**Product**
A bench fraction collector: it catches the liquid leaving a chromatography system in a rack of test tubes, one portion per tube.

**Who needs it, and why**
- A rental firm that hires purification equipment to laboratories. Units come back after each hire, are wiped down, checked and sent on.
- Users knock them, spill on them and push moving parts by hand with the power off.

**Goals**
- At least 100 tubes of 18 mm and 6 of 30 mm in one load.
- Tubes: 18 mm across and 80 to 130 mm long; 30 mm across and 115 mm long.
- Full load of tubes: 5 kg.
- At 50 ml/min and up to 2 bar, nothing is lost between neighbouring tubes.
- With the tubes out of the way, the outlet runs to waste, without an operator.
- 200 full loads a year, with a yearly service.

**Constraints**
- Bench space 650 × 450 mm, apart from hoses and cables.
- One person carries it: 20 kg at most.
- Mains 230 V, 150 W. Safety to IEC 61010-1.
- Buffers, dilute caustic and alcohol get on everything; organic solvents also pass through the liquid path. A spilled tube must not reach mains parts.
- Motors and other wearing parts are changed with hand tools.

**Must fit**
- Capillary of 1/16 inch with 10-32 UNF coned fittings.
- Host control through 8P8C sockets; IEC C14 mains lead.

**Volume and cost**
- 1,000 a year.
- Build cost of €1,600 or less.

**Maker**
- A laboratory-instrument maker. Tooling must pay back within three years.
- Two assemblers with hand tools and a small press; no alignment rigs.

The designer's answer:

**What has to move: the tubes or the outlet**

The outlet must reach more than 100 tubes, 200 loads a year. If it travels, the product line and the drop sensor's lead flex at every change, over 20,000 times between services. So the outlet stands still and the rack moves.

An X-Y stage is the obvious way. My rack is 292 mm across. Its holes spread over 240 × 231 mm, so a stage would sweep about 532 × 523 mm. The brief allows 450 mm one way.

Two rotations fit. The rack stands on a turntable at the end of a swing arm 154 mm long, and the outlet lies on the circle that the table's centre describes. Any radius of the rack can then come under the outlet, including zero, and the table brings round the right tube. The farthest tube lies 149 mm out, which takes 58° of swing from the centred position. Parking takes 79.5°. There the table stands 197 mm from the outlet, and the rack's corners reach 168 mm, so the outlet is free.

**Where the second motor goes**

A motor in the arm would drive the table directly, but it puts 0.67 kg and a flexing lead on a part that gets splashed. I keep both motors in the base. The arm sits on a hollow post; a shaft inside the post drives a belt along the arm to the table. No wire enters the arm, and the table turns endlessly. The price is that swinging the arm also turns the table against it, which the firmware allows for.

**Torque and accuracy**

Rack, table and load come to about 6.6 kg. Reaching 60°/s in 0.2 s takes 6.6 × 0.154² × 5.2 = 0.8 N m. Pushing the waste funnel aside adds about 1.9 N m, an estimate still to be tested. A 1 N m stepper at 1.36 of its 1.5 A, through 70:15 teeth, gives 4.2 N m before losses. For the table, at most 0.09 kg m² at 10.5 rad/s² takes 0.95 N m; the same motor at 0.83 A gives 2.6 N m.

A full step is 1.8°/4.67 = 0.39°, or 1 mm at the tube. An 18 mm tube forgives several. The cost aim therefore settles on two equal bought steppers with toothed belts, an optical home switch each, and no encoders or gearboxes.

The loaded table tips the post with 6.6 × 9.81 × 0.154 = 10 N m. Two 6005 bearings with centres 50 mm apart see about 200 N each, which is light duty for them. The post is turned from stainless steel, its housing from aluminium. Two rubber buffers end the swing, since users will push it by hand.

**A plate that ties the axes together**

The outlet finds its tube only if column and swing axis keep their distance. Both stand on one aluminium plate, 12.7 mm thick, with their seats cut in one set-up, so nobody aligns them at assembly. The plate weighs about 4.2 kg. Steel of equal bending stiffness would be 8.8 mm thick and weigh 8.5 kg, which takes the machine from 16.5 to almost 21 kg.

**Keeping liquid away from the mains**

Deck and lower housing are mouldings, 3.5 mm thick. The housing is flame-retardant ABS, which stands buffers and alcohol, but not pools of strong solvent. A spilled tube can hold just that above the mains parts, so the deck is flame-retardant polypropylene. Whether they pay for their moulds over 3,000 units has still to be costed, but they give the falls, collars and wells that folded sheet would need seams for. The deck falls to the front. A collar round the swing axis rises 4 mm inside the rim of the arm's hub, and an O-ring seals the column. The lower housing has no opening under mains parts. A moulded partition and double insulation keep mains leads from the rest, and a fence keeps leads off the lower belt.

**The rack and its seat**

Rack top and bowl are polypropylene mouldings that snap together and lift off for washing. There are 120 small holes on a 21 mm pitch and eight large ones. Cones in the bowl centre each tube and bring the longest of both kinds to one mouth height, 346 mm. The aluminium turntable centres the bowl on a boss, and one pin sets its angle. A misplaced rack stands visibly tilted on that pin.

**Nothing lost between tubes**

The worst neighbours lie either side of the rack's centre and need 90° of table turn: 90/120 + 0.2 = 0.95 s. At 50 ml/min that is 0.79 ml. A piston in a 10 mm glass bore draws back 12 mm and stores 0.94 ml. At 2 bar it is pushed with 16 N; its linear stepper is rated for 50 N. Glass, PTFE, PPS and perfluorinated seals meet the solvents.

**Waste without another actuator**

A valve would add wetted parts and a drive. Instead a funnel on a lever swings about the column, held under the outlet by a spring. The turntable's rim pushes a roller on the lever and so moves the funnel aside. The spring has 4.75 turns of 2.2 mm wire on a 41 mm mean diameter: 190,000 × 2.2⁴ / (64 × 41 × 4.75) = 357 N mm/rad. Wound up by 85° it gives 0.53 N m at the stop, and 0.88 N m after 56° of travel.

At first contact the rim pushes the roller at 78° to the roller's path, so a sliding pad could jam. The roller is an acetal cap on a sealed ball bearing. The lever is glass-filled polypropylene, with its stem moulded on. A single bent stainless tube drains it, with no joint between cup and hose.

**Outlet height**

Tube lengths differ by 50 mm. A slide set for the shortest would hold the sensor 42.5 mm below the mouths of the longest and strike them, and broken glass cuts. So the outlet is fixed. Two 4 mm rods run through a block in the delivery arm and hang from a bridge that rests on it; a set screw clamps one. The sensor clears 130 mm tubes by 7.5 mm and stands 57.5 mm above 80 mm tubes; whether drops still land cleanly in those has to be tested. For a new capillary the bridge comes off, the set screw is loosened, and the outlet drops out downward.

Swing arm and delivery arm are gravity die castings: their ribs and bosses come nearly free, and the dies cost less than pressure dies. The column is stock 2 inch tube, turned at both fits.

**Leads and hoses**

An enclosed 24 V supply feeds a controller board, fused at 4 A. Sensor and piston leads run down behind a snap-in cover on the column. The waste hose is the one line that flexes during a run. Its tube points at the hose's trough at half the lever's travel, so it bends about equally both ways.

**Assembly and service**

The swing axis goes onto the plate first, then deck, swing drive, arm, inner shaft and turn drive. Funnel lever, column and delivery arm follow from above. The wired lower housing closes the base, and the rack goes on last. With that housing off, both motors drop out downward on their plates. The arm's belt is reached from above, under the turntable and a lid. The swing belt comes off only after the turn drive.

**Check against the brief**

- Tubes: met, 120 and 8. Lengths: met for the longest of both kinds; 80 mm tubes are to be tested under the fixed outlet, and 150 mm tubes don't pass.
- 5 kg load: the table's drive meets it by calculation, with 0.95 of 1.5 N m rated. Swing needs 2.7 N m of a 4 N m peak, without the arm's own mass and the blow as the rim meets the roller; both have to be worked out. The arm's sag is to be tested.
- 50 ml/min: met by calculation, 0.79 of 0.94 ml; to be tested with full tubes and at 2 bar.
- Waste: the funnel stands within 3 mm of the outlet's axis when parked; to be tested in motion. The outer hose is drawn looped over the delivery arm, 190 mm above the cup, and can't drain that way: for a run it must fall all the way to the waste vessel.
- Bench space: met, 583 × 396 mm with guard and swinging rack, and 603 mm long if a hand pushes the funnel to its far stop. Mass: met, 16.5 kg.
- Power: met, 24 V × 4 A = 96 W behind the fuse, which leaves 54 W of the 150 W for the supply's losses.
- Capillary ports, 8P8C sockets and C14 inlet: met.
- Solvents: the piston's wetted parts are chosen for them; the EPDM cup and the hoses on the waste side are to be tested. So are the painted castings and the arm's ABS lid, under spilled buffer, caustic, alcohol and solvent.
- IEC 61010-1, spills, 200 loads a year and pushes by hand: to be tested.
- Hand-tool service: met for motors, belts and the roller's bearing, with the swing belt the slow one, and for the piston's seals: under cover and end plate come off with four screws, and the cage drops out. Missed for the bearings of the post, inner shaft and table, which are pressed or bonded in. They are supplied in two ready-fitted units, the post with its housing and inner shaft, and the arm with its table shaft. The housing's 74 mm flange lies under the deck's 61 mm opening; how both units come out with hand tools has to be worked out. The model doesn't have that yet, and can't be released without it.
- Cost and tooling payback: not costed; prices for parts, moulds and dies are needed before release. Open-loop steppers, one motor plate for both drives, gravity dies and a passive funnel serve it.

Weak spots that stay open:
- The lever's hub needs its grease. Run dry, the swing needs about 2.9 N m for the funnel alone, by estimate, which leaves little of the peak: with 0.8 N m to accelerate, 3.7 of 4 N m. The hub needs a bush that runs dry, or the lever a weaker spring.
- Lost steps go unnoticed until the next homing, so a knock can send a portion past its tube. The firmware must check the home switches during a run, or the motors need encoders.
- The deck's polypropylene is softer than ABS; its stiffness and solvent resistance have to be tested.
- Anodising bears buffer, but caustic would have to be wiped off it soon. So turntable, column and guide block have an epoxy coat instead, laid on by electrophoresis and about 0.02 mm thick. Plugs keep it out of the turntable's bore and pin hole and the block's thread. How it bears caustic, and how it wears under the roller, has to be tested.
- There is no separate stop button; the mains switch cuts everything. It sits at the rear; unless the risk assessment to IEC 61010-1 allows that, a stop button must be added in front.

design.py (build123d, millimetres) builds the pieces and their assembly, and ends with product, the parts list, where each made piece names the folder of its shop programs. Its other words: bodies: what moves as one, the first standing still; joins: how the copies of a body hold; joints: a tree, each at 0 in the pose drawn; stops: copies that meet at the end of a range; couples: gears, screws, belts and cables; followers: pushed along until they touch; springs: their two ends; cables: drawn only; order: each copy with the way it comes from, and how far; show: about six seconds of the product at work; carries: the load of its use; yearly: how many are made in a year; spec: the ratings, loads, sizes and flows of such a product; turn: leaves its place by turning; drives: what moves each axis; tools: tool points with their payload. Part 1 of 4:

FILE: design.py
"""Fraction collector: a rack on a turntable at the end of a swing arm, under a fixed outlet.

The origin lies on the bench under the column; +x runs from the connectors to the guard rail.
Most pieces are drawn at their true height, about their own upright axis.
"""
import functools
import math

from build123d import *


def polar(radius, degrees, about=(0, 0)):
    return about[0] + radius * math.cos(math.radians(degrees)), about[1] + radius * math.sin(math.radians(degrees))


def tan(degrees):
    return math.tan(math.radians(degrees))


def bolt_circle(radius, count, first=0):
    return [polar(radius, first + 360 * k / count) for k in range(count)]


def rectangle_of(half_x, half_y):
    return [(-half_x, -half_y), (half_x, -half_y), (half_x, half_y), (-half_x, half_y)]


def turned_by(points, degrees, about=(0, 0)):
    return [polar(y, degrees + 90, polar(x, degrees, about)) for x, y in points]


# ---- Axes
HEAD_ANGLE, HEAD_REACH = 45, 227            # delivery arm: column axis to the guide block
ROD_SET_BACK, ROD_HALF_GAP = 5, 9           # rods and nozzle within the guide block
BLOCK_AT = polar(HEAD_REACH, HEAD_ANGLE)
OUTLET = (BLOCK_AT[0] - ROD_SET_BACK, BLOCK_AT[1])
ARM_LENGTH, ARM_PARKED, ARM_AT_OUTLET = 154, -49, -128.5
J1 = polar(-ARM_LENGTH, ARM_AT_OUTLET, OUTLET)      # the outlet lies on the circle of the table's centre
J2 = polar(ARM_LENGTH, ARM_PARKED, J1)
SWING_RANGE = (-80, 1)
TABLE_ANGLE = 1
LEVER_ANGLE, LEVER_REACH, LEVER_TRAVEL = 45.3, 225, 56
PISTON_STROKE = 12                          # 0.94 ml in the 10 mm bore

# ---- Deck
MID_Y, WALL = 127, 3.5
COVE, ROOT_COVE, RIB_COVE = 2, 1.5, 1       # inside radii: between walls, at the foot of partitions and towers, and at thin ribs and bosses
DECK_REAR, DECK_FRONT, DECK_BOW, DECK_HALF = -43, 510, 2.5, 166.5
DECK_TOP, DECK_CROWN, DECK_DRAFT = 108, 6600, 1.5    # the top falls to the front on this radius
SKIRT_EDGE = [(-70, 80), (250, 78), (540, 67.5)]
NOTCH_X = 57
BASIN_X, BASIN_END, BASIN_HALF, BASIN_FLOOR = 114, 415, 88, 101
HUMP = [(-17, 126, 8), (128, 126, 78), (128, 257, 14), (-17, 257, 8)]
HUMP_TOP, HUMP_DRAFT, DECK_BLEND = 139, 13, 3
LIP_Y, LIP_TOP = (131, 251), 123
BOSS_R, BOSS_TOP = 53, 121
SPOUT_Y, SPOUT_Z, SPOUT_BORE = (163, 198), 79, 6.5
PAD_TOP = 109
GLAND_D, GLAND_FLOOR = 36.7, PAD_TOP - 3.9      # for a 31 x 3 O-ring on the column core
DECK_SCREWS = [(62, -10), (12, 95), (62, 265), (200, 10), (160, 235), (320, -10), (320, 228)]
DECK_RIBS = (275, 360)

# ---- Lower housing
TUB_REAR, TUB_FRONT, TUB_HALF, TUB_RIM, TUB_FLOOR, TUB_DRAFT = -12, 465, 155, 80, 5.5, 4
LEG_PROUD, LEG_FLOOR = 2, 2
REAR_LEG, FRONT_LEG = (-33, 43, 117), (397, 469, 95)     # from x, to x, inner face from the middle
BULGE_R, BULGE_RUN = 46, 76
FEET = [(x, MID_Y + s * y) for x, y in ((0, 133), (442, 128)) for s in (-1, 1)]
TOWERS = [(26, -6), (26, 260), (418, -1), (418, 255), (250, -3), (350, 250)]
VENTS = [(275 + 14 * k, 190) for k in range(9)] + [(47 + 14 * k, 170) for k in range(6)]   # the floor is closed under all mains parts
TUB_RIB, TUB_RIB_DRAFT = 2.6, 0.55          # the walls that stand on the floor, at their root
PARTITION, PARTITION_TOP = [(21, 98), (54, 98), (54, 25), (205, 25)], 59      # walls off the mains bay and the trough for its leads
WET_WELL, WET_WELL_TOP = [(339, -27), (339, 34), (398, 34), (398, -27)], 61.5      # catches what runs in along the guard bracket
WELL_DRAIN = (368, 6, 40)                   # x, y, long

# ---- Rear panel: u runs to the right and v upward, as seen from behind
PANEL_Z, PANEL_LEAN, PANEL_T, PANEL_HALF, PANEL_V = 40, 2.2, 1.21, 114, (-27, 31)
PANEL_WINDOW = [(-99, -17, 2), (101, -17, 2), (101, 9, 2), (25, 9, 3), (25, 29, 2), (-99, 29, 2)]
PANEL_SCREWS = [(-108, 1.5), (-59, -21.5), (0, -21.5), (59, -21.5), (108, 1.5), (52, 12.5)]
JACK_BANK_AT, JACK_PITCH, JACK_COUNT, JACK_BANK = (-38.5, 20.25), 13.97, 8, (115, 13.5)   # 8P8C, IEC 60603-7
REMOTE_AT, REMOTE_SCREWS = (-62, -11), 33.3     # DA-15, IEC 60807-3
SENSOR_SOCKET_AT = (-89, -10)                   # 6-way mini-DIN
INLET_AT, INLET_SCREWS = (47, -2.5), 40         # IEC 60320 C14
SWITCH_AT, SWITCH_CUT_OUT = (87, -3), (21.9, 19.3)
IO_STANDOFF, IO_BOARD = 14, (-109, -26, 32.5, 28)
IO_SCREWS = [(-104, 22), (-104, -21), (28, 22), (20, -21)]
IO_HEADER_AT = (-8, -8)
PANEL_EARTH_AT = (75, 20)

# ---- Chassis and electrics
CHASSIS_TOP, CHASSIS_T = 82.2, 12.7
CHASSIS_LOW = CHASSIS_TOP - CHASSIS_T
CHASSIS_FRONT, CHASSIS_HALF, CHASSIS_LOBE = 432, 148, 40
SUPPLY_AT, SUPPLY, SUPPLY_SCREWS, TERMINAL_Z = (330, 90), (159, 97, 30), [(-39, 0), (39, 0)], -19
CARRIER, CARRIER_T, CARRIER_SCREWS = (152, 116), 3.04, rectangle_of(62, 53)
EARTH_AT, EARTH_WAY = (220, -10), 70        # and the way in which its lead to the supply leaves
LOCK_T, LUG_T, LUG_LONG, EARTH_NUT = 0.5, 0.8, 15, 3.2      # serrated washer, ring terminal and nut of the earth joints
BOARD_T = 1.6
CONTROLLER_AT, CONTROLLER_Z, CONTROLLER = (84, 170), 16, (100, 130)
CONTROLLER_SCREWS = rectangle_of(45, 60)
CONTROLLER_PLUGS = {"supply": (42, -44), "swing": (44, 36), "turn": (44, -2), "home": (0, 58), "ribbon": (-42, 0)}
HEADERS = {"supply": (8.5, 7.9, 9.4, 0.7), "motor": (6, 12.4, 7, 0.7), "home": (17.4, 6, 7, 0.7), "ribbon": (9, 33, 9, 1.2)}    # x, y, high, wall

# ---- Latching cable clamps: x, y, the way the leads run, bore. The screw lies to the left of the leads under the chassis, and to their right in the housing
CHASSIS_CLAMPS = {"home before belt": (146, 218, 250, 5), "home past belt": (135, 182, 255, 5), "24 V": (198, 60, 180, 5), "mains top": (232, 30, 90, 7), "harness top": (78, 97, 270, 9.5)}
HOUSING_CLAMPS = {"home foot": (126, 246, 180, 5), "mains foot": (64, 8, 0, 7), "swing foot": (150, 168, 90, 7), "harness foot": (146, 84, 90, 9.5)}
CLAMP_WIDE, CLAMP_WALL, CLAMP_FOOT, CLAMP_REACH = 8, 1, 1.5, 4.2


def clamp_screws(clamps, side):
    return [polar(bore / 2 + CLAMP_REACH, way + 90 * side, (x, y)) for x, y, way, bore in clamps.values()]


# ---- Drives: AT3 belts, 10 wide, 4.67 to 1
PITCH, BELT_W, BELT_BACK, BELT_TOOTH = 3, 10, 0.8, 1.1
MOTOR_TEETH, WHEEL_TEETH, ARM_TEETH = 15, 70, 35


def tip_radius(teeth):
    return (teeth * PITCH / math.pi - 0.41) / 2


def centre_distance(belt):
    free, step = belt - PITCH * (WHEEL_TEETH + MOTOR_TEETH) / 2, (WHEEL_TEETH - MOTOR_TEETH) * PITCH / math.pi
    return (free + math.sqrt(free ** 2 - 2 * step ** 2)) / 4


SWING_BELT, SWING_BELT_WAY, SWING_BELT_Z = 549, 208.5, 47
TURN_BELT, TURN_BELT_WAY, TURN_DROP = 486, 248, 30
TURN_BELT_Z = SWING_BELT_Z - TURN_DROP
SWING_MOTOR = polar(centre_distance(SWING_BELT), SWING_BELT_WAY, J1)
TURN_MOTOR = polar(centre_distance(TURN_BELT), TURN_BELT_WAY, J1)
MOTOR_SIDE, MOTOR_LONG, MOTOR_FLANGE, MOTOR_PILOT, MOTOR_SHAFT = 56.4, 51, 5, 38.1, 8     # NEMA 23
MOTOR_HUB = 16
BELT_FENCE, BELT_FENCE_TOP = turned_by([(-105, 33), (19, 14.5), (19, -14.5), (-105, -33)], TURN_BELT_WAY, TURN_MOTOR), 31       # keeps leads off the turn belt
MOTOR_SCREWS = rectangle_of(47.14 / 2, 47.14 / 2)
MOTOR_PLATE, MOTOR_PLATE_T, MOTOR_PLATE_SCREWS = (68, 90), 3.04, rectangle_of(22, 38)
MOTOR_WINDOW = [(-33, 30, 5), (33, 30, 5), (33, 7, 3), (50, 7, 5)]      # one half; motor and lead come out through it together
FLAG_R, FLAG_T, FLAG_SCREWS, DISC_SCREWS = 38, 1.9, bolt_circle(25.5, 3, 60), bolt_circle(10.5, 2)
FLAG_Z, DISC_Z = SWING_BELT_Z + BELT_W + 1, TURN_BELT_Z + BELT_W + 9
STOP_LEVER_WAY, STOP_R, STOP_BEYOND = 337.5, 62, 10.3       # a buffer stands this angle beyond the lever's middle at each end of the swing
STOP_WAYS = (STOP_LEVER_WAY + SWING_RANGE[0] - STOP_BEYOND, STOP_LEVER_WAY + SWING_RANGE[1] + STOP_BEYOND)
BUFFERS = [polar(STOP_R, way, J1) for way in STOP_WAYS]
HOME_R, HOME_T, HOME_HALF, HOME_SCREW_HALF, HOME_EAR, HOME_LEAD_HOLE = 49, 1.9, 14.5, 9.5, 3, 5
HOME_LEVELS = (FLAG_Z + FLAG_T / 2, DISC_Z + FLAG_T / 2)
HOME_CORNERS = [(HOME_R + 23, CHASSIS_LOW), (HOME_R, CHASSIS_LOW), (HOME_R, HOME_LEVELS[1] - 6)]
HOME_FOOT_SCREWS = [(HOME_R + 16, -7), (HOME_R + 16, 7)]

# A turned profile is a list of (radius, z) or (radius, z, chamfer).
# ---- Swing axis
HOUSING_FOOT, HOUSING_TOP, HOUSING_SCREWS = 74, 136, bolt_circle(32, 4)
HOUSING_OUTSIDE = [(27, HOUSING_FOOT, 0.5), (27, CHASSIS_TOP), (37, CHASSIS_TOP, 0.5), (37, 96, 0.5), (28.5, 96), (28.5, HOUSING_TOP, 0.5)]
HOUSING_INSIDE = [(23.49, HOUSING_FOOT, 0.5), (23.49, HOUSING_FOOT + 12), (21, HOUSING_FOOT + 12), (21, HOUSING_TOP - 12), (23.49, HOUSING_TOP - 12), (23.49, HOUSING_TOP, 0.5)]
POST_FOOT, POST_FLANGE, POST_TOP, POST_SCREWS = 45, (137.5, 143.5), 148, bolt_circle(17.5, 4, 45)
POST_OUTSIDE = [(12.495, POST_FOOT, 0.5), (12.495, HOUSING_TOP), (15, HOUSING_TOP), (15, POST_FLANGE[0]), (22, POST_FLANGE[0], 0.3), (22, POST_FLANGE[1], 0.3), (12.98, POST_FLANGE[1]), (12.98, POST_TOP, 0.5)]
POST_SEATS = (9.495, 9.515)                 # the lower bearing is pressed in; the upper one slides in and is bonded
POST_INSIDE = [(POST_SEATS[0], POST_FOOT, 0.4), (POST_SEATS[0], POST_FOOT + 6), (8.5, POST_FOOT + 6), (8.5, POST_TOP - 6), (POST_SEATS[1], POST_TOP - 6), (POST_SEATS[1], POST_TOP, 0.4)]
POST_DOWEL_R, DOWEL_TIGHT, DOWEL_FREE = 17.5, 3.97, 4.03       # reamed holes of the two 4 mm dowels that clock arm and column
POST_GROOVE = (11.95, HOUSING_FOOT - 2.3, 1.3)           # DIN 471: root radius, from z, width
POST_FLAT = (11.8, FLAG_Z + 2.5, FLAG_Z + 9.5)           # from the axis, from z, to z
ARM_BELT_Z = 156.5
SPINDLE_BAR = 9.525
SPINDLE_OUTSIDE = [(4, TURN_BELT_Z - 1, 0.5), (4, POST_FOOT + 6.5), (SPINDLE_BAR / 2, POST_FOOT + 6.5, 0.2), (SPINDLE_BAR / 2, POST_TOP - 6, 0.2), (4, POST_TOP - 6), (4, ARM_BELT_Z + BELT_W + 1, 0.5)]
SPINDLE_GROOVES = [(3.5, POST_FOOT - 1.1, 1.1), (3.5, POST_TOP, 1.1)]     # DIN 6799
SPINDLE_FLATS = [(3.4, DISC_Z - 7.5, DISC_Z - 0.5), (3.4, ARM_BELT_Z - 6.5, ARM_BELT_Z + 0.5)]

# ---- Swing arm and turntable
ARM_LOW, ARM_RIM, ARM_CUP, ARM_FLOOR = 123, 168, 108, (144, 149)
HUB_R, ARM_HALF, ARM_END_R = 41.5, 27, 35
ARM_PAD_TOP, ARM_BOSS_FOOT = 149.5, 108.5
TABLE_BEARINGS, TABLE_SEATS = (111, 137.5), (31.98, 32.03)      # lower faces and their bores: the lower bearing is pressed in; the upper one slides in with its shaft and is bonded
IDLER_AT, IDLER_R, IDLER_SLOT = (ARM_LENGTH / 2, 9.4), 9.5, (6.6, 11)
IDLER_NUT, IDLER_CHANNEL, IDLER_RIB = (10, 5), 11, (4.5, 6)      # DIN 557 M6, across flats and high; it slides between two ribs, thick and high, and can't turn
LID_TOP, LID_RAISED, LID_WALL = 173, 177, 2.5
LID_RAMP, LID_EDGE = (-13, 40), 0.6         # foot and head of the ramp on the hub
LID_COVE = LID_WALL / 2
LID_SCREWS = [(48, -5), polar(29, -45, (ARM_LENGTH, 0)), polar(29, 45, (ARM_LENGTH, 0))]
SEAL_Z = 171.5
SHAFT_TOP, SHAFT_DOWEL_R = 186.5, 5
SHAFT_OUTSIDE = [(7.5, ARM_BOSS_FOOT, 0.5), (7.5, TABLE_BEARINGS[1] + 9), (9.5, TABLE_BEARINGS[1] + 9, 0.3), (9.5, ARM_BELT_Z - 7, 0.3), (7.49, ARM_BELT_Z - 7), (7.49, SHAFT_TOP, 0.5)]
SHAFT_GROOVE = (7.15, TABLE_BEARINGS[0] - 1.1, 1.1)      # DIN 471
SHAFT_FLAT = (6.9, ARM_BELT_Z - 6.5, ARM_BELT_Z + 0.5)
TABLE_R, TABLE_LOW, TABLE_FLOOR, TABLE_RIM, TABLE_HUB, TABLE_BOSS = 118, 182, 189, 196, 177.5, 198
TABLE_DISH_R, TABLE_BOSS_R, TABLE_SCREW_Z = 114, 8.5, 193
TABLE_OUTSIDE = [(18, TABLE_HUB, 0.5), (18, TABLE_LOW), (TABLE_R, TABLE_LOW, 0.5), (TABLE_R, TABLE_RIM)]
RACK_PIN_AT, RACK_PIN_TOP = (0, -110), TABLE_RIM - 1      # the boss centres the rack and one pin close behind the rim clocks it

# ---- Rack A: 120 tubes of 18 mm and 8 of 30 mm
RACK_HALF, RACK_SIDE_R, RACK_CORNER_R = 146, 380, 62
RACK_TOP, RACK_PLATE, RACK_SKIRT, RACK_WALL = 275.5, 3.5, 263, 2.5
SMALL_D, SMALL_PITCH, LARGE_D, LARGE_PITCH, LARGE_X = 18.5, 21, 30.5, 39, 120
SMALL_HOLES = [((i - 4.5) * SMALL_PITCH, (k - 5.5) * SMALL_PITCH) for i in range(10) for k in range(12)]
LARGE_HOLES = [(s * LARGE_X, (k - 1.5) * LARGE_PITCH) for s in (-1, 1) for k in range(4)]
SNAP_AT, SNAP_Z, SNAP_SLOT = 34, 267, (15, 2.4)
BOWL_INSET, BOWL_FLOOR, BOWL_WALL, BOWL_DRAFT = 2.9, 198.5, 2.2, 2
SMALL_TUBE, LARGE_TUBE, TUBE_MOUTH = (18, 130), (30, 115), 346      # the longest tubes; their mouths stand level, 7.5 under the sensor
SEAT_RIB, SEAT_DRAFT = 1.1, 0.55            # ribs with a cone under each tube
RACK_KEY = (2, 4)                           # wide, deep: the top snaps on one way only

# ---- Column and funnel lever
COLUMN_R, COLUMN_BORE_R, COLUMN_FOOT, COLUMN_TOP = 25.4, 19.05, 157.5, 463     # 2 inch tube
COLUMN_SEAT_R, COLUMN_SEAT_Z, COLUMN_SOCKET_R, CORE_TOP = 25.15, 399.5, 19.3, 230      # both fits are turned, and clean up on tube that is 0.4 off size
COLUMN_OUTSIDE = [(COLUMN_R, COLUMN_FOOT, 0.3), (COLUMN_R, COLUMN_SEAT_Z), (COLUMN_SEAT_R, COLUMN_SEAT_Z), (COLUMN_SEAT_R, COLUMN_TOP, 0.5)]
COLUMN_INSIDE = [(COLUMN_SOCKET_R, COLUMN_FOOT, 0.5), (COLUMN_SOCKET_R, CORE_TOP + 1.5), (COLUMN_BORE_R, CORE_TOP + 1.5), (COLUMN_BORE_R, COLUMN_TOP)]
COLUMN_PLAY = 0.05                          # a side, before coating
COLUMN_SCREWS = (175, 215)                  # behind the cable cover
GROOVE_HALF, GROOVE_FLOOR, GROOVE_UNDERCUT = 7, 21.5, (8, 1.5)      # T-slot: half width and depth of its foot
GROOVE_LIP = 23.9                           # from the axis to the chamfers that break the slot's lips
COVER_Z, COVER_HALF, COVER_OUT, COVER_WALL, COVER_BARB = (159, 382), 11.5, 33, 0.9, 0.35
UNDERCUT_END = COVER_Z[0] + math.sqrt(GROOVE_UNDERCUT[0] ** 2 - (GROOVE_HALF + COVER_BARB) ** 2)      # the cover stands on its round end
CORE_FOOT, CORE_R, CORE_SCREWS = CHASSIS_TOP - 2, 15.98, bolt_circle(10, 3, 90)
CORE_DOWEL = (0, -12)
CORE_OUTSIDE = [(CORE_R, CORE_FOOT, 0.8), (CORE_R, COLUMN_FOOT), (COLUMN_SOCKET_R - COLUMN_PLAY, COLUMN_FOOT, 0.3), (COLUMN_SOCKET_R - COLUMN_PLAY, CORE_TOP, 1)]
FLANGE_R, FLANGE_TOP, FLANGE_RING, FLANGE_PEGS = 31, 113, 117.5, bolt_circle(24, 2, 90)
LEVER_HALF, LEVER_WALL, LEVER_TOP, LEVER_KNEE, LEVER_LOW, LEVER_HUB_TOP = 11, 3, 175, 90, 156, COLUMN_FOOT - 0.8
LEVER_COVE = LEVER_WALL / 2
LEVER_UNDERSIDE = [(-60, FLANGE_TOP), (32, FLANGE_TOP), (34, 121), (92, 150), (203, LEVER_LOW), (290, LEVER_LOW)]
DRAIN_NOTCH = [(28.5, FLANGE_TOP), (29, 121), (31, 125), (38, 130), (41, 134), (47, 135), (54, 131), (55, FLANGE_TOP)]      # in the far wall
DRAIN_PEG, DRAIN_PEG_FOOT = (50, 7.2), 124
ROLLER_AT = polar(247, -16.3)               # on the lever
STEM_FOOT, STEM_TOP, STEM_WALL = 180, 281, 2.2
STEM_LOW, STEM_HIGH = (16, 11.5), (12.5, 8.7)          # half axes
CUP_NECK, CUP_TOP, CUP_MOUTH, CUP_GRIP = 274, 292.5, (20, 15.5), 0.3
# One bent 3/8 inch tube takes the waste from the cup down the stem and along the lever, and falls all the way
DRAIN_D, DRAIN_WALL, DRAIN_BEND, DRAIN_Y = 9.525, 1, 12, -2.3
# It leaves close to the pivot, and points at the hose's trough at half the lever's travel: so the hose bends as little to one side as to the other
DRAIN_EXIT_X, DRAIN_EXIT_WAY, DRAIN_EXIT_LEG, DRAIN_SPIGOT = 19, 37, 41, 14
DRAIN_PATH = [(LEVER_REACH, 0, STEM_TOP - 1), (LEVER_REACH, DRAIN_Y, 166.5), (LEVER_KNEE, DRAIN_Y, 163), (DRAIN_EXIT_X, DRAIN_Y, 117), (*polar(DRAIN_EXIT_LEG, DRAIN_EXIT_WAY, (DRAIN_EXIT_X, DRAIN_Y)), 116)]
DRAIN_CLIP_X, DRAIN_SCREW_Y, DRAIN_CLIP, DRAIN_CLIP_PRESS = (112, 190), 5, (8, 14.4), 0.25       # two spring leaves hold it up in its saddles
ROLLER_Z, ROLLER_TOP, ROLLER_R = 181, 197, 16.5
ROLLER_OUTSIDE = [(ROLLER_R, ROLLER_Z, -3), (ROLLER_R, ROLLER_TOP, -6)]   # negative: a radius
ROLLER_BEARING = (184.5, 190.5)             # a sealed 626, level with the turntable's rim
ROLLER_INSIDE = [(9.46, ROLLER_Z, 0.5), (9.46, ROLLER_BEARING[1]), (8, ROLLER_BEARING[1]), (8, ROLLER_BEARING[1] + 3)]
AXLE_OUTSIDE = [(5, LEVER_LOW - 3.5, 0.5), (5, ROLLER_Z), (6, ROLLER_Z, 0.2), (6, ROLLER_Z + 2, 0.2), (4.3, ROLLER_Z + 2), (4.3, ROLLER_BEARING[0]), (3, ROLLER_BEARING[0]), (3, ROLLER_BEARING[1] + 2.2, 0.4)]
AXLE_GROOVES = [(4, LEVER_LOW - 1.2, 1.1), (2.5, ROLLER_BEARING[1], 0.8)]      # DIN 6799
SPRING_WIRE, SPRING_R, SPRING_PITCH, SPRING_Z, SPRING_BEND = 2.2, 20.5, 4.9, 115.6, 2.5      # 0.53 N m at the stop
SPRING_TURNS, SPRING_LEG, SPRING_FOOT, SPRING_FREE = 4.75, 9, PAD_TOP + 0.2, -85      # its tail stands where its side pull eases the lever's weight on the hub
SPRING_END_WAY = LEVER_ANGLE - 16.6

# ---- Delivery arm and accumulator
HEAD_LOW, HEAD_TOP, HEAD_HUB_TOP, HEAD_HUB_R, HEAD_HALF, HEAD_END = 400, 461, 469, 35, 24.5, 182
HEAD_BORE = 2 * (COLUMN_SEAT_R + COLUMN_PLAY)
SHELF_TOP, NOSE_LOW, NOSE_BORE, HEAD_EDGE, HEAD_BLEND = 404, 385, 28, 2.5, 5
HEAD_WINDOW = (161, 427.5, 28, 23)          # x, z, long, high
HEAD_SET_SCREW, NOSE_SET_SCREW_Z = (170, 413.5), 392.5
SPOT_D, SPOT_PILOT, CONE_TIP = 4.4, (2, 3), 1.25       # the set screws' cone points sit in countersunk spots and clock arm and block
HEAD_COVER_SCREWS, HEAD_COVER_T, HEAD_COVER_Z = [(48, -10), (84, -8)], 1.21, 400.5
CAP_BORE, CAP_LEDGE = 45, 465.5             # the cap's bead snaps under this ledge
ACC_Z, ACC_WALL = 427, (176, 181)           # axis; inner and outer seat on the end wall
ACC_SCREW_R, ACC_PORT_Z, ACC_DUCT_R, ACC_PORTS = 11.5, 7.5, 1.9, (35, 125)     # ports 10-32 UNF: outlet, and inlet for the host's own capillary
PORT_THREAD, PORT_DRILL, PORT_CONE, PORT_DEEP, ACC_PORT_BORE = 5, 6.2, 20, 11.5, 1.2      # coned 10-32 UNF port for 1/16 inch capillary
ACTUATOR_LONG, ACTUATOR_SWITCH, ACTUATOR_SWITCH_AT = 45, (14, 11, 12), (0, 3.5)      # its home switch sits on its back
CAGE_SIDE, CAGE_LONG, GLASS_LONG, GLASS_FOOT, CAGE_MOTOR_SCREWS = 31.75, 36, 30, 5.75, rectangle_of(11.5, 11.5)      # NEMA 11
CAGE_WINDOW, CAGE_BORE = (16.5, 18, 13), 14.288       # middle, long, high; a 9/16 inch drill
END_PLATE_OUTSIDE = [(4.95, -10, 0.5), (4.95, -4.8), (8.4, -4.8, 0.4), (8.4, 0), (16, 0, 0.3), (16, 12, -2)]
END_PLATE_GROOVE = (3.75, -8.5, 2)
PISTON_OUTSIDE, PISTON_GROOVE, PISTON_STUD = [(4.95, 0, 0.3), (4.95, 11, 0.3)], (3.75, 7, 2), 6

# ---- Dispenser
BLOCK_TOP, GRUB_Z, GRUB_WAY, GRUB_THREAD, GRUB_LONG = 419, 410, -48, 5.5, 6      # the set screw that clamps one rod
BLOCK_OUTSIDE = [(13.95, NOSE_LOW, 0.5), (13.95, SHELF_TOP), (16, SHELF_TOP), (16, BLOCK_TOP, 1)]
ROD_FOOT, ROD_TOP, ROD_R, BRIDGE_T, BRIDGE_HOLE = 376, BLOCK_TOP, 2, 1.9, 3.5      # the bridge rests on the block, and holds the outlet at its one height
PLATE_TOP, PLATE_T = 376.7, 2.66
PLATE_LOW = PLATE_TOP - PLATE_T
ROD_FLAT, ROD_SLOT = 1.5, (3.02, 6, 1.3)    # each rod's foot has two flats, and stands in a slot of the plate that sets its angle: wide, long, corner
RODS = [(0, -ROD_HALF_GAP), (0, ROD_HALF_GAP)]
ROD_OUTSIDE, ROD_THREADS = [(ROD_R, ROD_FOOT, 0.2), (ROD_R, ROD_TOP, 0.2)], (2.8, 5)
CLIP_Z, CLIP_T, CLIP_WAY = (NOSE_LOW - 6.5, NOSE_LOW - 0.5), 0.3, -12.5      # it lies on one rod's flat, and at this slant presses 0.3 into the holder
ROD_FLATS = [(1, CLIP_Z[1] + 0.2), (-1, PLATE_TOP + 0.2)]        # side, top
CLIP_SCREW_Z, CLIP_BEND, CLIP_R = sum(CLIP_Z) / 2, 40, 2
CLIP_HEEL, CLIP_KNEE, CLIP_TAB, CLIP_TOE, CLIP_CORNER = -5, 22, 10, 2.5, 1.5
HOLDER_TOP, HOLDER_GROOVE = 387, (3.75, CLIP_Z[0] - 0.2, 6.4)       # the clip lies in the groove
HOLDER_OUTSIDE = [(2, 373.5, 0.4), (2, PLATE_TOP), (4, PLATE_TOP, 0.4), (4, HOLDER_TOP, 0.3)]
CAPILLARY, DROP_Z = 1.6, 366.5               # 1/16 inch; its end hangs above the sensor's beam
SENSOR_LOW, SENSOR_X, SENSOR_HALF, SENSOR_WALL = 353.5, (-20, 3.5), 20, 1.2
SENSOR_TOP, POTTING_LOW = PLATE_LOW - SENSOR_WALL, 364.5
SENSOR_GAP, SENSOR_SCREWS, SENSOR_BOARD_X = (-9, 6), [(-8.5, -15), (-8.5, 15)], -17
SENSOR_LEAD, SENSOR_LEAD_D, SENSOR_HOOK_X = (-13, -12, 369.8), 3, (-5, -0.5)      # the lead ends here in the potting, over its pads
SENSOR_BOARD, SENSOR_EYES = (35.6, 17.6), (9, -4)       # wide, high; emitter and detector on it

# ---- Guard
RAIL_Y, RAIL_START, RAIL_BEND_X, RAIL_CORNER, RAIL_BOW = -61.5, 360, 502, 32, 1800
RAIL_TOP, RAIL_HIGH, RAIL_DEEP, RAIL_WALL, RAIL_CORNER_TURN, RAIL_BOW_TURN = 257.5, (37, 28), 15, 6, 85.5, 10.7
RAIL_SCREWS = [(374, 237), (452, 242)]
BRACKET_T, BRACKET_R, BRACKET_DEEP = 4.76, 7, 15
BRACKET_X, BRACKET_TOP_X, BRACKET_NECK_Z = (343, 394), (RAIL_START, 398), 220
BRACKET_SCREWS, BRACKET_END_Y, SPACER_T = [(372, -12), (372, 23)], 30, 12.7
BRACKET_LOW = CHASSIS_LOW - SPACER_T - BRACKET_T

THREAD_PITCH = {2: 0.4, 2.5: 0.45, 3: 0.5, 4: 0.7, 4.826: 0.794, 5: 0.8, 6: 1}
TAP_DRILL = {2: 1.6, 2.5: 2.05, 3: 2.5, 4: 3.3, 4.826: 4.1, 5: 4.2, 6: 5}
FLIP = Rot(180, 0, 0)
CUT = Mode.SUBTRACT
BASE = (Align.CENTER, Align.CENTER, Align.MIN)


# ==== Sketches and features that many pieces share

def outline(corners, on=Plane.XY):
    """A closed outline through (x, y) or (x, y, corner radius)."""
    with BuildSketch() as sketch:
        Polygon(*[c[:2] for c in corners], align=None)
        for x, y, *radius in corners:
            if radius and radius[0] > 0:
                fillet(sketch.vertices().sort_by_distance((x, y, 0))[0], radius[0])
    face = sketch.sketch.face()
    return on * (face if face.normal_at().Z > 0 else -face)


def level(z):
    return Plane.XY.offset(z)


def pad(x0, x1, y0, y1, radius, z):
    return outline([(x0, y0, radius), (x1, y0, radius), (x1, y1, radius), (x0, y1, radius)], level(z))


def disc(radius, z, at=(0, 0)):
    return Face(Wire.make_circle(radius, Plane((*at, z))))


def oval(half_axes, z, grow=0):
    return Pos(0, 0, z) * Face(Wire([Edge.make_ellipse(half_axes[0] + grow, half_axes[1] + grow)]))


def side_prism(corners, half=600, mode=Mode.ADD):
    """An (x, z) outline drawn out to both sides."""
    return extrude(outline(corners, Plane.XZ), half, both=True, mode=mode)


def broken(profile):
    """A turned profile with its chamfers drawn in; a radius stays as a third number."""
    points = []
    for before, (r, z, *edge), after in zip(profile[-1:] + profile, profile, profile[1:] + profile[:1]):
        if edge and edge[0] > 0:
            for other in (before, after):
                step = edge[0] / math.dist(other[:2], (r, z))
                points.append((r + (other[0] - r) * step, z + (other[1] - z) * step))
        else:
            points.append((r, z, *[-e for e in edge]))
    return points


def turn(outside, inside=None, mode=Mode.ADD):
    """Revolves the section between two profiles that both run upward."""
    inside = inside or [(0, outside[0][1]), (0, outside[-1][1])]
    return revolve(outline(broken(list(outside) + list(inside)[::-1]), Plane.XZ), Axis.Z, mode=mode)


def ring(inner, outer, z0, z1, mode=Mode.ADD):
    return turn([(outer, z0), (outer, z1)], [(inner, z0), (inner, z1)], mode)


def groove(root, z, width):
    ring(root, root + 5, z, z + width, CUT)


def flat(distance, z0, z1):
    """A flat on the +y side."""
    with Locations((0, distance + 5, z0)):
        Box(30, 10, z1 - z0, align=BASE, mode=CUT)


def posts(points, d0, d1, z0, z1, mode=Mode.ADD):
    """Upright cylinders or cones, d0 across at z0 and d1 at z1."""
    with Locations(*[(x, y, z0) for x, y in points]):
        if d0 == d1:
            Cylinder(d0 / 2, z1 - z0, align=BASE, mode=mode)
        else:
            Cone(d0 / 2, d1 / 2, z1 - z0, align=BASE, mode=mode)


def holes(points, d, z0, z1):
    posts(points, d, d, z0, z1, CUT)


def from_above(points, z):
    return [Pos(x, y, z) for x, y in points]


def from_below(points, z):
    return [Pos(x, y, z) * FLIP for x, y in points]


def facing(point, way):
    """A place whose z points outward, along a level direction."""
    return Location(Plane(point, x_dir=(0, 0, 1), z_dir=(*polar(1, way), 0)))


def drilled(places, d, depth, lead=0, point=140):
    """Holes along -z of each place, ending in the drill's point."""
    with BuildPart() as tool:
        turn([(0.01, -depth - d / 2 / tan(point / 2)), (d / 2, -depth), (d / 2, lead)])
    with Locations(*places):
        add(tool.part, mode=CUT)


def tapped(places, size, depth, lead=0):
    """Blind threads, with the tap drill running on for three pitches."""
    drilled(places, TAP_DRILL[size], depth + 3 * THREAD_PITCH[size], lead)
    bored(places, size, depth, lead)


def bored(places, d, depth, lead=0):
    with Locations(*[place * Pos(0, 0, -depth) for place in places]):
        Cylinder(d / 2, depth + lead, align=BASE, mode=CUT)


def countersunk(places, d):
    with Locations(*[place * Pos(0, 0, -d / 2 + 0.5) for place in places]):
        Cone(0.5, d / 2 + 1, d / 2 + 0.5, align=BASE, mode=CUT)


def lead_in(places, d, size=0.5):
    with Locations(*[place * Pos(0, 0, -size - 1) for place in places]):
        Cone(d / 2 - 1, d / 2 + size, size + 1, align=BASE, mode=CUT)


def spotted(place):
    """The seat of a cone-point set screw."""
    drilled([place], *SPOT_PILOT, point=118)
    countersunk([place], SPOT_D)


def port_radius(depth):
    return TAP_DRILL[4.826] / 2 - (depth - PORT_DRILL) * tan(PORT_CONE)


PORT_CONE_END = PORT_DRILL + (TAP_DRILL[4.826] - CAPILLARY) / 2 / tan(PORT_CONE)


def coned_ports(places):
    """The cone closes the fitting's nose on the capillary, which stands on the floor below it."""
    with BuildPart() as tool:
        turn([(CAPILLARY / 2, -PORT_DEEP), (CAPILLARY / 2, -PORT_CONE_END), (port_radius(PORT_DRILL), -PORT_DRILL), (port_radius(PORT_DRILL), 0)])
    with Locations(*places):
        add(tool.part, mode=CUT)
    bored(places, 4.826, PORT_THREAD)


def rim(part, end=-1):
    """The edges round the highest (or lowest) flat face."""
    return part.faces().filter_by(Plane.XY).sort_by(Axis.Z)[end].outer_wire().edges()


def inside_corners(part, where=lambda point: True, least=5):
    """The edges, chosen by their middle, at which two faces meet in a hollow corner and turn by so many degrees or more."""
    sides = {}
    for face in part.faces():
        for edge in face.edges():
            sides.setdefault(edge, []).append((face, edge))
    corners = []
    for (face, edge), (other, _) in (pair for pair in sides.values() if len(pair) == 2):
        middle = edge @ 0.5
        if where(middle):
            a, b = face.normal_at(middle), other.normal_at(middle)
            if a.get_angle(b) > least and a.cross(b).dot(edge % 0.5) < 0:
                corners.append(edge)
    return corners


def within(point, centres, reach):
    return any(math.dist((point.X, point.Y), centre) < reach for centre in centres)


def bent_strip(corners, thickness, radius, on):
    """The section of a bent sheet: corners of one face, with the metal to the left of it."""
    left, right = [], []
    for k, corner in enumerate(corners):
        ways = [(Vector(*b) - Vector(*a)).normalized() for a, b in zip(corners[max(k - 1, 0):k + 1], corners[max(k - 1, 0) + 1:k + 2])]
        normals = [Vector(-w.Y, w.X) for w in (ways[0], ways[-1])]
        other = Vector(*corner) + (normals[0] + normals[1]) * (thickness / (1 + normals[0].dot(normals[1])))
        bend = ways[0].cross(ways[-1]).Z
        radii = (0, 0) if abs(bend) < 1e-6 else (radius + thickness, radius) if bend > 0 else (radius, radius + thickness)
        right.append((*corner, radii[0]))
        left.append((other.X, other.Y, radii[1]))
    return outline(right + left[::-1], on)


# ==== Base

def deck_height(x):
    return DECK_TOP - DECK_CROWN + math.sqrt(DECK_CROWN ** 2 - (x - DECK_REAR) ** 2)


def deck_plan(inset):
    half, rear, front = DECK_HALF - inset, DECK_REAR + inset, DECK_FRONT - inset
    near, far = MID_Y - half, MID_Y + half
    with BuildSketch() as plan:
        with BuildLine():
            Polyline((front - DECK_BOW, far), (rear, far), (rear, near), (front - DECK_BOW, near))
            ThreePointArc((front - DECK_BOW, near), (front, MID_Y), (front - DECK_BOW, far))
        make_face()
        fillet(plan.vertices().group_by(Axis.X)[0], 15 - inset)
        fillet(plan.vertices().group_by(Axis.X)[-1], 17 - inset)
        with Locations(J1):
            Circle(BOSS_R - 2 - inset)
        fillet([v for v in plan.vertices() if abs(v.Y - far) < 0.01 and abs(v.X - J1[0]) < BOSS_R], 35 + inset)
    return level(66) * plan.sketch.face()


def basin(inset):
    """The room above the basin's floor; its foot is blended."""
    with BuildPart() as room:
        extrude(pad(-inset, BASIN_END - BASIN_X + 30, -BASIN_HALF - inset, BASIN_HALF + inset, 4 + inset, 0), 12, taper=-25)
        fillet(rim(room, 0), DECK_BLEND + inset)
    return room.part


@functools.cache
def deck_body(inset=0.0):
    """The deck's outer body, or the room that lies so far inside it."""
    with BuildPart() as hump:
        foot = [(x + inset * (1 if x < 50 else -1), y + inset * (1 if y < 200 else -1), r + 6 - inset) for x, y, r in HUMP]
        extrude(outline(foot, level(96)), HUMP_TOP - inset - 96, taper=HUMP_DRAFT * 0.75)
        fillet(rim(hump), 6.2 - inset * 0.98)
    with BuildPart() as boss:
        turn([(BOSS_R - inset, 66), (BOSS_R - 1.5 - inset, BOSS_TOP - inset, inset - 8)])
    with BuildPart() as body:
        extrude(deck_plan(inset), 46, taper=DECK_DRAFT)
        with Locations(Pos(DECK_REAR, MID_Y, DECK_TOP - DECK_CROWN) * Rot(90, 0, 0)):
            Cylinder(DECK_CROWN - inset, 600, mode=Mode.INTERSECT)
        fillet(max((f for f in body.faces() if f.center().Z > 90), key=lambda f: f.area).edges(), max(3.5 - inset, COVE))
        fall = math.degrees(math.atan2(BASIN_FLOOR - deck_height(BASIN_END), BASIN_END - BASIN_X))
        floor = Plane((BASIN_X, MID_Y, BASIN_FLOOR - inset)).rotated((0, fall, 0))
        add(basin(inset).moved(Location(floor)), mode=CUT)
        add(hump.part)
        add(boss.part.moved(Pos(*J1)))
        if not inset:
            on_top = [e for e in body.edges() if 95 < (e @ 0.5).Z < 112]
            fillet([e for e in on_top if HUMP[0][0] - 5 < (e @ 0.5).X < HUMP[1][0] + 5 and HUMP[0][1] - 5 < (e @ 0.5).Y < HUMP[2][1] + 5], DECK_BLEND)
            fillet([e for e in body.edges() if 95 < (e @ 0.5).Z < 106 and math.dist(tuple(e @ 0.5)[:2], J1) < BOSS_R + 1 and e.geom_type != GeomType.LINE], DECK_BLEND)
        for side in (-1, 1):
            edge = MID_Y + side * (DECK_HALF - inset * 0.9)
            wide = 3 + inset * 0.6
            notch = [(NOTCH_X - wide - 3, edge + side), (NOTCH_X - wide + 1, edge - side * 4), (NOTCH_X + wide - 1, edge - side * 4), (NOTCH_X + wide + 3, edge + side)]
            extrude(outline(notch, level(65)), 50, dir=(0, -side * tan(DECK_DRAFT), 1), mode=CUT)
        for y in SPOUT_Y:
            spout = [(y - 10 + inset, 66), (y + 10 - inset, 66), (y + 8.5 - inset, SPOUT_Z + 10 - inset, 8.4 - inset), (y - 8.5 + inset, SPOUT_Z + 10 - inset, 8.4 - inset)]
            barrel = extrude(outline(spout, Plane.YZ.offset(440)), 85, mode=Mode.PRIVATE)
            end = DECK_FRONT + 2 - inset
            add(barrel & side_prism([(430, 60), (end, 60), (end - 1, 100), (430, 100)], mode=Mode.PRIVATE))
    return body.part


def under_skirt(lift=0.0):
    """All that lies below the skirt's lower edge."""
    edge = [(x, z + lift) for x, z in SKIRT_EDGE]
    with BuildPart() as room:
        with BuildSketch(Plane.XZ):
            with BuildLine():
                ThreePointArc(*edge)
                Polyline(edge[-1], (edge[-1][0], 20), (edge[0][0], 20), edge[0])
            make_face()
        extrude(amount=500, both=True)
    return room.part


def spout_mouths():
    return [facing((DECK_FRONT + 2, y, SPOUT_Z), 0) for y in SPOUT_Y]


RIB_Y = MID_Y - CHASSIS_HALF + 2


def deck_ribs():
    """Two ribs across, one along that closes the way in beside the guard bracket, and gussets that close the rear corners"""
    across = [[(x, MID_Y - DECK_HALF + 2), (x, MID_Y + BASIN_HALF + 11)] for x in DECK_RIBS]
    along = [(DECK_RIBS[0] - 5, RIB_Y), (CHASSIS_FRONT - 11, RIB_Y)]
    gussets = [turned_by([(0, 0), (16, 0)], -45 * side, (DECK_REAR + 6.5, MID_Y + side * (DECK_HALF - 6.5))) for side in (-1, 1)]
    with BuildPart() as ribs:
        with BuildSketch(level(CHASSIS_TOP + 24)) as plan:
            for ends in (*across, along, *gussets):
                SlotArc(Edge.make_line(*ends), 2.5)
            fillet([v for v in plan.vertices() if within(v, [(x, RIB_Y) for x in DECK_RIBS], 2)], RIB_COVE)
        extrude(amount=-24, taper=0.8)
    return ribs.part


def on_rib(point):
    across = any(abs(point.X - x) < 3 for x in DECK_RIBS) and point.Y < MID_Y + BASIN_HALF + 15
    return across or DECK_RIBS[0] - 8 < point.X < CHASSIS_FRONT and abs(point.Y - RIB_Y) < 3

@functools.cache
def deck_moulding():
    with BuildPart() as lip:       # keeps the waste hose in its trough
        face, foot, (near, far) = DECK_REAR + 46 * tan(DECK_DRAFT) + 0.3, DECK_TOP - 0.3, LIP_Y
        extrude(pad(face, face + 4.6, near - 4, far + 4, 1, DECK_TOP - 3), LIP_TOP - DECK_TOP + 4, taper=2)
        extrude(pad(face + 2, face + 9, near - 2, far + 2, 0, DECK_TOP - 3), 2.9)
        fillet(max(inside_corners(lip.part), key=lambda e: e.length), COVE)
        side = [(near - 9, 100), (far + 9, 100), (far + 9, foot), (far, foot, DECK_BLEND), (far - 1, LIP_TOP, 4), (near + 1, LIP_TOP, 4), (near, foot, DECK_BLEND), (near - 9, foot)]
        extrude(outline(side, Plane.YZ), 100, both=True, mode=Mode.INTERSECT)
    with BuildPart() as deck:
        add(deck_body())
        add(lip.part)
        posts([(0, 0)], 69, 65, DECK_TOP - 1, PAD_TOP)
        posts([J1], 66.5, 66, BOSS_TOP - 1, BOSS_TOP + 6)         # spill collar inside the arm's hub
        add(deck_body(WALL), mode=CUT)
        add(under_skirt(), mode=CUT)
        for x, y in DECK_SCREWS:
            top = deck_height(x) - 1.5
            posts([(x, y)], 8, 8.6, CHASSIS_TOP, top)
            posts([(x, y)], 3.5, 3.2, CHASSIS_TOP, top - 1.5, CUT)
        add(deck_ribs() & deck_body(WALL / 2))
        posts([J1], 61, 60.4, BOSS_TOP - 5, BOSS_TOP + 7, CUT)
        posts([(0, 0)], 42, 42.4, GLAND_FLOOR - 2.6, PAD_TOP - 1)
        posts(FLANGE_PEGS, 8.6, 9, GLAND_FLOOR - 2.6, PAD_TOP - 1)
        posts([(0, 0)], 32.7, 32.5, 100, PAD_TOP + 1, CUT)
        turn([(GLAND_D / 2, GLAND_FLOOR, -RIB_COVE), (GLAND_D / 2, PAD_TOP + 1)], mode=CUT)
        holes(FLANGE_PEGS, 4.1, GLAND_FLOOR, PAD_TOP + 1)
        under_basin = inside_corners(deck.part, lambda p: 100 < p.X < DECK_RIBS[1] and abs(p.Y - MID_Y) < BASIN_HALF + 10 and not on_rib(p) and not within(p, DECK_SCREWS, 6))
        fillet(under_basin, COVE)
        fillet(inside_corners(deck.part, on_rib), RIB_COVE)
        fillet(inside_corners(deck.part, lambda p: abs(p.Z - BOSS_TOP) < 0.01), ROOT_COVE)
        fillet([e for e in inside_corners(deck.part, lambda p: abs(p.X - NOTCH_X) < 10 and abs(p.Y - MID_Y) > 150) if e.length > 20], ROOT_COVE)
        bosses = inside_corners(deck.part, lambda p: within(p, DECK_SCREWS, 5) and not within(p, DECK_SCREWS, 3) or within(p, [(0, 0)], 30) and p.Z < GLAND_FLOOR - 0.1)
        fillet(bosses + inside_corners(deck.part, lambda p: p.X < DECK_REAR + 23 and abs(p.Y - MID_Y) > DECK_HALF - 26 and p.Z < DECK_TOP - 3), RIB_COVE)
    return deck.part


def make_deck():
    with BuildPart() as deck:
        add(deck_moulding())
        bored(spout_mouths(), SPOUT_BORE, 7)
    return deck.part


PANEL = Location(Plane((TUB_REAR + WALL, MID_Y, PANEL_Z), x_dir=(0, -1, 0), z_dir=(-1, 0, -tan(PANEL_LEAN))))


@functools.cache
def tub_body(inset=0.0):
    """The lower housing's outer body, or the room that lies so far inside it."""
    top = TUB_RIM + 5 * bool(inset)

    def sunk(face, floor, recess=None):
        with BuildPart() as lump:
            extrude(face, top - floor - inset, dir=(0, 0, -1), taper=TUB_DRAFT)
            if recess:
                side_prism(recess, mode=CUT)
            fillet(rim(lump, 0), max(4.5 - inset, COVE))
        return lump.part

    w = inset - (top - TUB_RIM) * tan(TUB_DRAFT)
    with BuildPart() as body:
        rear = [(TUB_REAR + inset - (z - PANEL_Z) * tan(PANEL_LEAN), z) for z in (0, 90)]
        front, near, far, slope = TUB_FRONT - w, MID_Y - TUB_HALF + w, MID_Y + TUB_HALF - w, math.asin(BULGE_R / BULGE_RUN)
        peak = J1[1] + (BULGE_R - w) / math.cos(slope)
        run = (peak - far) / math.tan(slope)
        bulge = [(J1[0] + run, far, 2 * COVE + w), (J1[0], peak, BULGE_R - w), (J1[0] - run, far, 2 * COVE + w)]
        plan = [(-40, near, 24 - w), (front, near, 24 - w), (front, far, 24 - w), *bulge, (-40, far, 24 - w)]
        add(sunk(outline(plan, level(top)), TUB_FLOOR, [(-60, 0), *rear, (-60, 90)]))
        for side in (-1, 1):
            for x0, x1, inner in (REAR_LEG, FRONT_LEG):
                y0, y1 = MID_Y + side * (inner + w), MID_Y + side * (TUB_HALF + LEG_PROUD - w)
                small = 10 - w
                radii = (22 - w, small) if x0 < 0 else (small, 26 - w)
                leg = [(x0 + w, y0, small), (x1 - w, y0, small), (x1 - w, y1, radii[1]), (x0 + w, y1, radii[0])]
                add(sunk(outline(leg, level(top)), LEG_FLOOR))
        if not inset:
            fillet(inside_corners(body.part), COVE)
    return body.part


def panel_openings():
    """The window and the six screw holes of the rear wall."""
    with BuildPart() as openings:
        straight = Plane((TUB_REAR - 3, MID_Y, PANEL_Z), x_dir=(0, -1, 0), z_dir=(-1, 0, 0))
        extrude(outline(PANEL_WINDOW, straight), -8.5)
        for u, v in PANEL_SCREWS:
            extrude(straight * disc(1.75, 0, (u, v)), -8.5)
    return openings.part


def rim_notches(grow=0.0):
    """Where the rim makes way for the guard bracket and for the deck's skirt."""
    left, right, low = BRACKET_X[0] - 0.5 - grow, BRACKET_X[1] + 0.5 + grow, BRACKET_LOW - 0.5 - grow
    under_boss = Plane((J1[0], MID_Y + TUB_HALF, SKIRT_EDGE[1][1] - 0.7 - grow)).rotated((0, 1.35, 0))
    with BuildPart() as notches:
        extrude(outline([(left, low), (right, low), (right + 2, 90), (left - 2, 90)], Plane.XZ.offset(20)), 50)
        extrude(under_boss * pad(-90, 90, 1 - grow, 80, 0, 0), 10, taper=-5)
    return notches.part


def floor_wall(corners, top):
    """A wall that stands on the floor of the lower housing, to the left of its corners."""
    floor = TUB_FLOOR + WALL - 0.1
    with BuildPart() as wall:
        extrude(bent_strip(corners, TUB_RIB, 4, level(floor)), top - floor, taper=TUB_RIB_DRAFT)
    return wall.part


def make_lower_housing():
    with BuildPart() as tub:
        add(tub_body())
        edge, root, foot = REAR_LEG[0] + 1, *[(TUB_REAR + 0.05 - (z - PANEL_Z) * tan(PANEL_LEAN), z) for z in (TUB_RIM - 3, TUB_RIM - 6)]
        shelf = [(edge, TUB_RIM), (edge + 3 * tan(TUB_DRAFT), TUB_RIM - 3), (*root, COVE), foot, (TUB_REAR + 1, TUB_RIM)]      # closes the gap to the skirt
        add(Pos(0, MID_Y) * side_prism(shelf, REAR_LEG[2] + 9, Mode.PRIVATE))
        add(tub_body(WALL), mode=CUT)
        for x, y in TOWERS:
            floor = TUB_FLOOR if REAR_LEG[1] < x < FRONT_LEG[0] else LEG_FLOOR
            posts([(x, y)], 16.5, 14, floor + 1, CHASSIS_LOW)
            add(turn([(5.5, floor - 0.5), (4.3, CHASSIS_LOW - WALL, -0.7)], mode=Mode.PRIVATE).moved(Pos(x, y)), mode=CUT)
        holes(TOWERS, 5, CHASSIS_LOW - 5, CHASSIS_LOW + 1)
        add([floor_wall(PARTITION, PARTITION_TOP), floor_wall(BELT_FENCE, BELT_FENCE_TOP), floor_wall(WET_WELL, WET_WELL_TOP) & tub_body(WALL / 2)])
        fillet(inside_corners(tub.part, lambda p: p.X > REAR_LEG[1] or p.X > TUB_REAR and not within(p, TOWERS, 9)), ROOT_COVE)
        x, y, long = WELL_DRAIN
        extrude(centred((x, y), long, 3.6, 1.7, TUB_FLOOR - 1), WALL + 2, taper=3, mode=CUT)
        pillars = turned_by(CONTROLLER_SCREWS, 0, CONTROLLER_AT) + clamp_screws(HOUSING_CLAMPS, -1)
        posts(pillars, 6.8, 6.4, TUB_FLOOR + 1, CONTROLLER_Z)
        fillet(inside_corners(tub.part, lambda p: within(p, pillars, 4)), RIB_COVE)
        posts(pillars, 2.25, 2.4, TUB_FLOOR + 2, CONTROLLER_Z, CUT)
        for x, y in VENTS:
            extrude(pad(x - 1.8, x + 1.8, y - 25, y + 25, 1.7, TUB_FLOOR - 1), WALL + 2, taper=3, mode=CUT)
        add(panel_openings(), mode=CUT)
        add(rim_notches(), mode=CUT)
    return tub.part


def motor_places():
    return [(SWING_MOTOR, SWING_BELT_WAY), (TURN_MOTOR, TURN_BELT_WAY)]


CHASSIS_M4 = TOWERS + [EARTH_AT] + turned_by(CARRIER_SCREWS, 0, SUPPLY_AT) + turned_by(HOME_FOOT_SCREWS, SWING_BELT_WAY, J1) + [p for at, way in motor_places() for p in turned_by(MOTOR_PLATE_SCREWS, way, at)]
CHASSIS_THREADS = {4: CHASSIS_M4, 5: BRACKET_SCREWS, 6: BUFFERS}
CHASSIS_CLEAR = {4.5: DECK_SCREWS, 5.5: turned_by(HOUSING_SCREWS, 0, J1), 6.6: CORE_SCREWS, 8: turned_by(SUPPLY_SCREWS, 0, SUPPLY_AT)}


def chassis_blank():
    """The plate as the laser leaves it."""
    near, far, reach = MID_Y - CHASSIS_HALF, MID_Y + CHASSIS_HALF, CHASSIS_LOBE / math.cos(math.asin(BULGE_R / BULGE_RUN))
    run = (J1[1] + reach - far) / tan(math.degrees(math.asin(BULGE_R / BULGE_RUN)))
    with BuildPart() as plate:
        extrude(outline([(-22, near, 16), (CHASSIS_FRONT, near, 12), (CHASSIS_FRONT, far, 12), (J1[0] + run, far, 20), (J1[0], J1[1] + reach, CHASSIS_LOBE),
                         (J1[0] - run, far, 20), (-6, far, 12), (-6, 3, 3), (-22, 3, 4)], level(CHASSIS_LOW)), CHASSIS_T)
        window = outline(MOTOR_WINDOW + [(x, -y, r) for x, y, r in MOTOR_WINDOW[::-1]], level(CHASSIS_LOW))
        for at, way in motor_places():
            extrude(Pos(*at) * Rot(0, 0, way) * window, CHASSIS_T, mode=CUT)
        holes([J1], 51, CHASSIS_LOW, CHASSIS_TOP)
    return plate.part


def make_chassis():
    with BuildPart() as plate:
        add(chassis_blank())
        holes([J1], 54.05, CHASSIS_LOW, CHASSIS_TOP)
        holes([(0, 0)], 32, CORE_FOOT, CHASSIS_TOP)
        holes([CORE_DOWEL], DOWEL_TIGHT, CHASSIS_LOW, CHASSIS_TOP)
        for d, points in [*CHASSIS_THREADS.items(), *CHASSIS_CLEAR.items()]:
            holes(points, d, CHASSIS_LOW, CHASSIS_TOP)
        tapped(from_below(clamp_screws(CHASSIS_CLAMPS, 1), CHASSIS_LOW), 3, 8)
    return plate.part


def make_supply_carrier():
    """Lets the power supply come out from below."""
    with BuildPart() as plate:
        with BuildSketch():
            RectangleRounded(*CARRIER, 5)
            with Locations(*SUPPLY_SCREWS):
                Circle(1.7, mode=CUT)
            with Locations(*CARRIER_SCREWS):
                Circle(2.25, mode=CUT)
        extrude(amount=CARRIER_T)
    return plate.part


def either_side(at, span):
    return [(at[0] - span / 2, at[1]), (at[0] + span / 2, at[1])]


def d_shape(wide, high, z, at=(0, 0)):
    slant = high * tan(10)
    return outline([(at[0] + x, at[1] + y, 2) for x, y in ((-wide / 2 + slant, -high / 2), (wide / 2 - slant, -high / 2), (wide / 2, high / 2), (-wide / 2, high / 2))], level(z))


def centred(at, wide, high, radius, z):
    return pad(at[0] - wide / 2, at[0] + wide / 2, at[1] - high / 2, at[1] + high / 2, radius, z)


PANEL_CLINCH_HOLES = {4.2: PANEL_SCREWS + IO_SCREWS, 4: [PANEL_EARTH_AT]}


def panel_blank():
    with BuildPart() as panel:
        extrude(pad(-PANEL_HALF, PANEL_HALF, *PANEL_V, 3, -PANEL_T), PANEL_T)
        for opening in (centred(JACK_BANK_AT, JACK_BANK[0] + 0.6, JACK_BANK[1] + 0.6, 0.3, -PANEL_T), d_shape(27.5, 9.5, -PANEL_T, REMOTE_AT),
                        centred(INLET_AT, 28, 20, 3, -PANEL_T), centred(SWITCH_AT, *SWITCH_CUT_OUT, 0.3, -PANEL_T)):
            extrude(opening, PANEL_T, mode=CUT)
        holes([SENSOR_SOCKET_AT], 11, -PANEL_T, 0)
        holes(either_side(INLET_AT, INLET_SCREWS) + either_side(REMOTE_AT, REMOTE_SCREWS), 3.3, -PANEL_T, 0)
    return panel.part


def make_rear_panel():
    with BuildPart() as panel:
        add(panel_blank())
        for d, points in PANEL_CLINCH_HOLES.items():
            holes(points, d, -PANEL_T, 0)
    return panel.part


def make_connector_board():
    with BuildPart() as board:
        extrude(pad(IO_BOARD[0], IO_BOARD[2], IO_BOARD[1], IO_BOARD[3], 0, 0), BOARD_T)
        holes(IO_SCREWS, 3.2, 0, BOARD_T)
    return board.part


def make_controller_board():
    with BuildPart() as board:
        extrude(centred((0, 0), *CONTROLLER, 0, 0), BOARD_T)
        holes(CONTROLLER_SCREWS, 3.2, 0, BOARD_T)
        holes(turned_by([(-1.98, 0), (1.98, 0)], 90, CONTROLLER_PLUGS["supply"]), 1.7, 0, BOARD_T)       # pins of the JST VH header
    return board.part


# ==== Drives

def motor_plate_plan():
    with BuildSketch() as plan:
        RectangleRounded(*MOTOR_PLATE, 5)
        Circle(MOTOR_PILOT / 2 + 0.15, mode=CUT)
        with Locations(*MOTOR_PLATE_SCREWS):
            SlotOverall(10.5, 4.5, mode=CUT)     # the slots tension the belt
    return plan.sketch.face()


def make_motor_plate():
    with BuildPart() as plate:
        extrude(motor_plate_plan(), MOTOR_PLATE_T)
        holes(MOTOR_SCREWS, 5.4, 0, MOTOR_PLATE_T)
    return plate.part


def make_bearing_housing():
    with BuildPart() as housing:
        turn(HOUSING_OUTSIDE, HOUSING_INSIDE)
        tapped(from_below(HOUSING_SCREWS, CHASSIS_TOP), 5, 9)
    return housing.part


def make_hollow_post():
    with BuildPart() as post:
        turn(POST_OUTSIDE, POST_INSIDE)
        groove(*POST_GROOVE)
        flat(*POST_FLAT)
        holes(POST_SCREWS, 4, *POST_FLANGE)
        holes([(0, -POST_DOWEL_R)], DOWEL_TIGHT, *POST_FLANGE)
    return post.part


def make_inner_shaft():
    with BuildPart() as shaft:
        turn(SPINDLE_OUTSIDE)
        for clip in SPINDLE_GROOVES:
            groove(*clip)
        for seat in SPINDLE_FLATS:
            flat(*seat)
    return shaft.part


def make_stop_lever():
    """Meets the buffers just past both ends of the swing; its sector shades the home switch. x lies along the lever."""
    with BuildPart() as lever:
        with BuildSketch():
            Circle(FLAG_R)
            Polygon((0, 0), polar(60, -88), polar(60, -42), align=None, mode=Mode.INTERSECT)
            Circle(31)
            side = [(28, 12), (STOP_R - 6, 5), (STOP_R + 6, 5, 2)]
            add(outline(side + [(x, -y, *r) for x, y, *r in side[::-1]]))
            Circle(20.25, mode=CUT)
            with Locations(*FLAG_SCREWS):
                Circle(1.7, mode=CUT)
        extrude(amount=FLAG_T)
    return lever.part
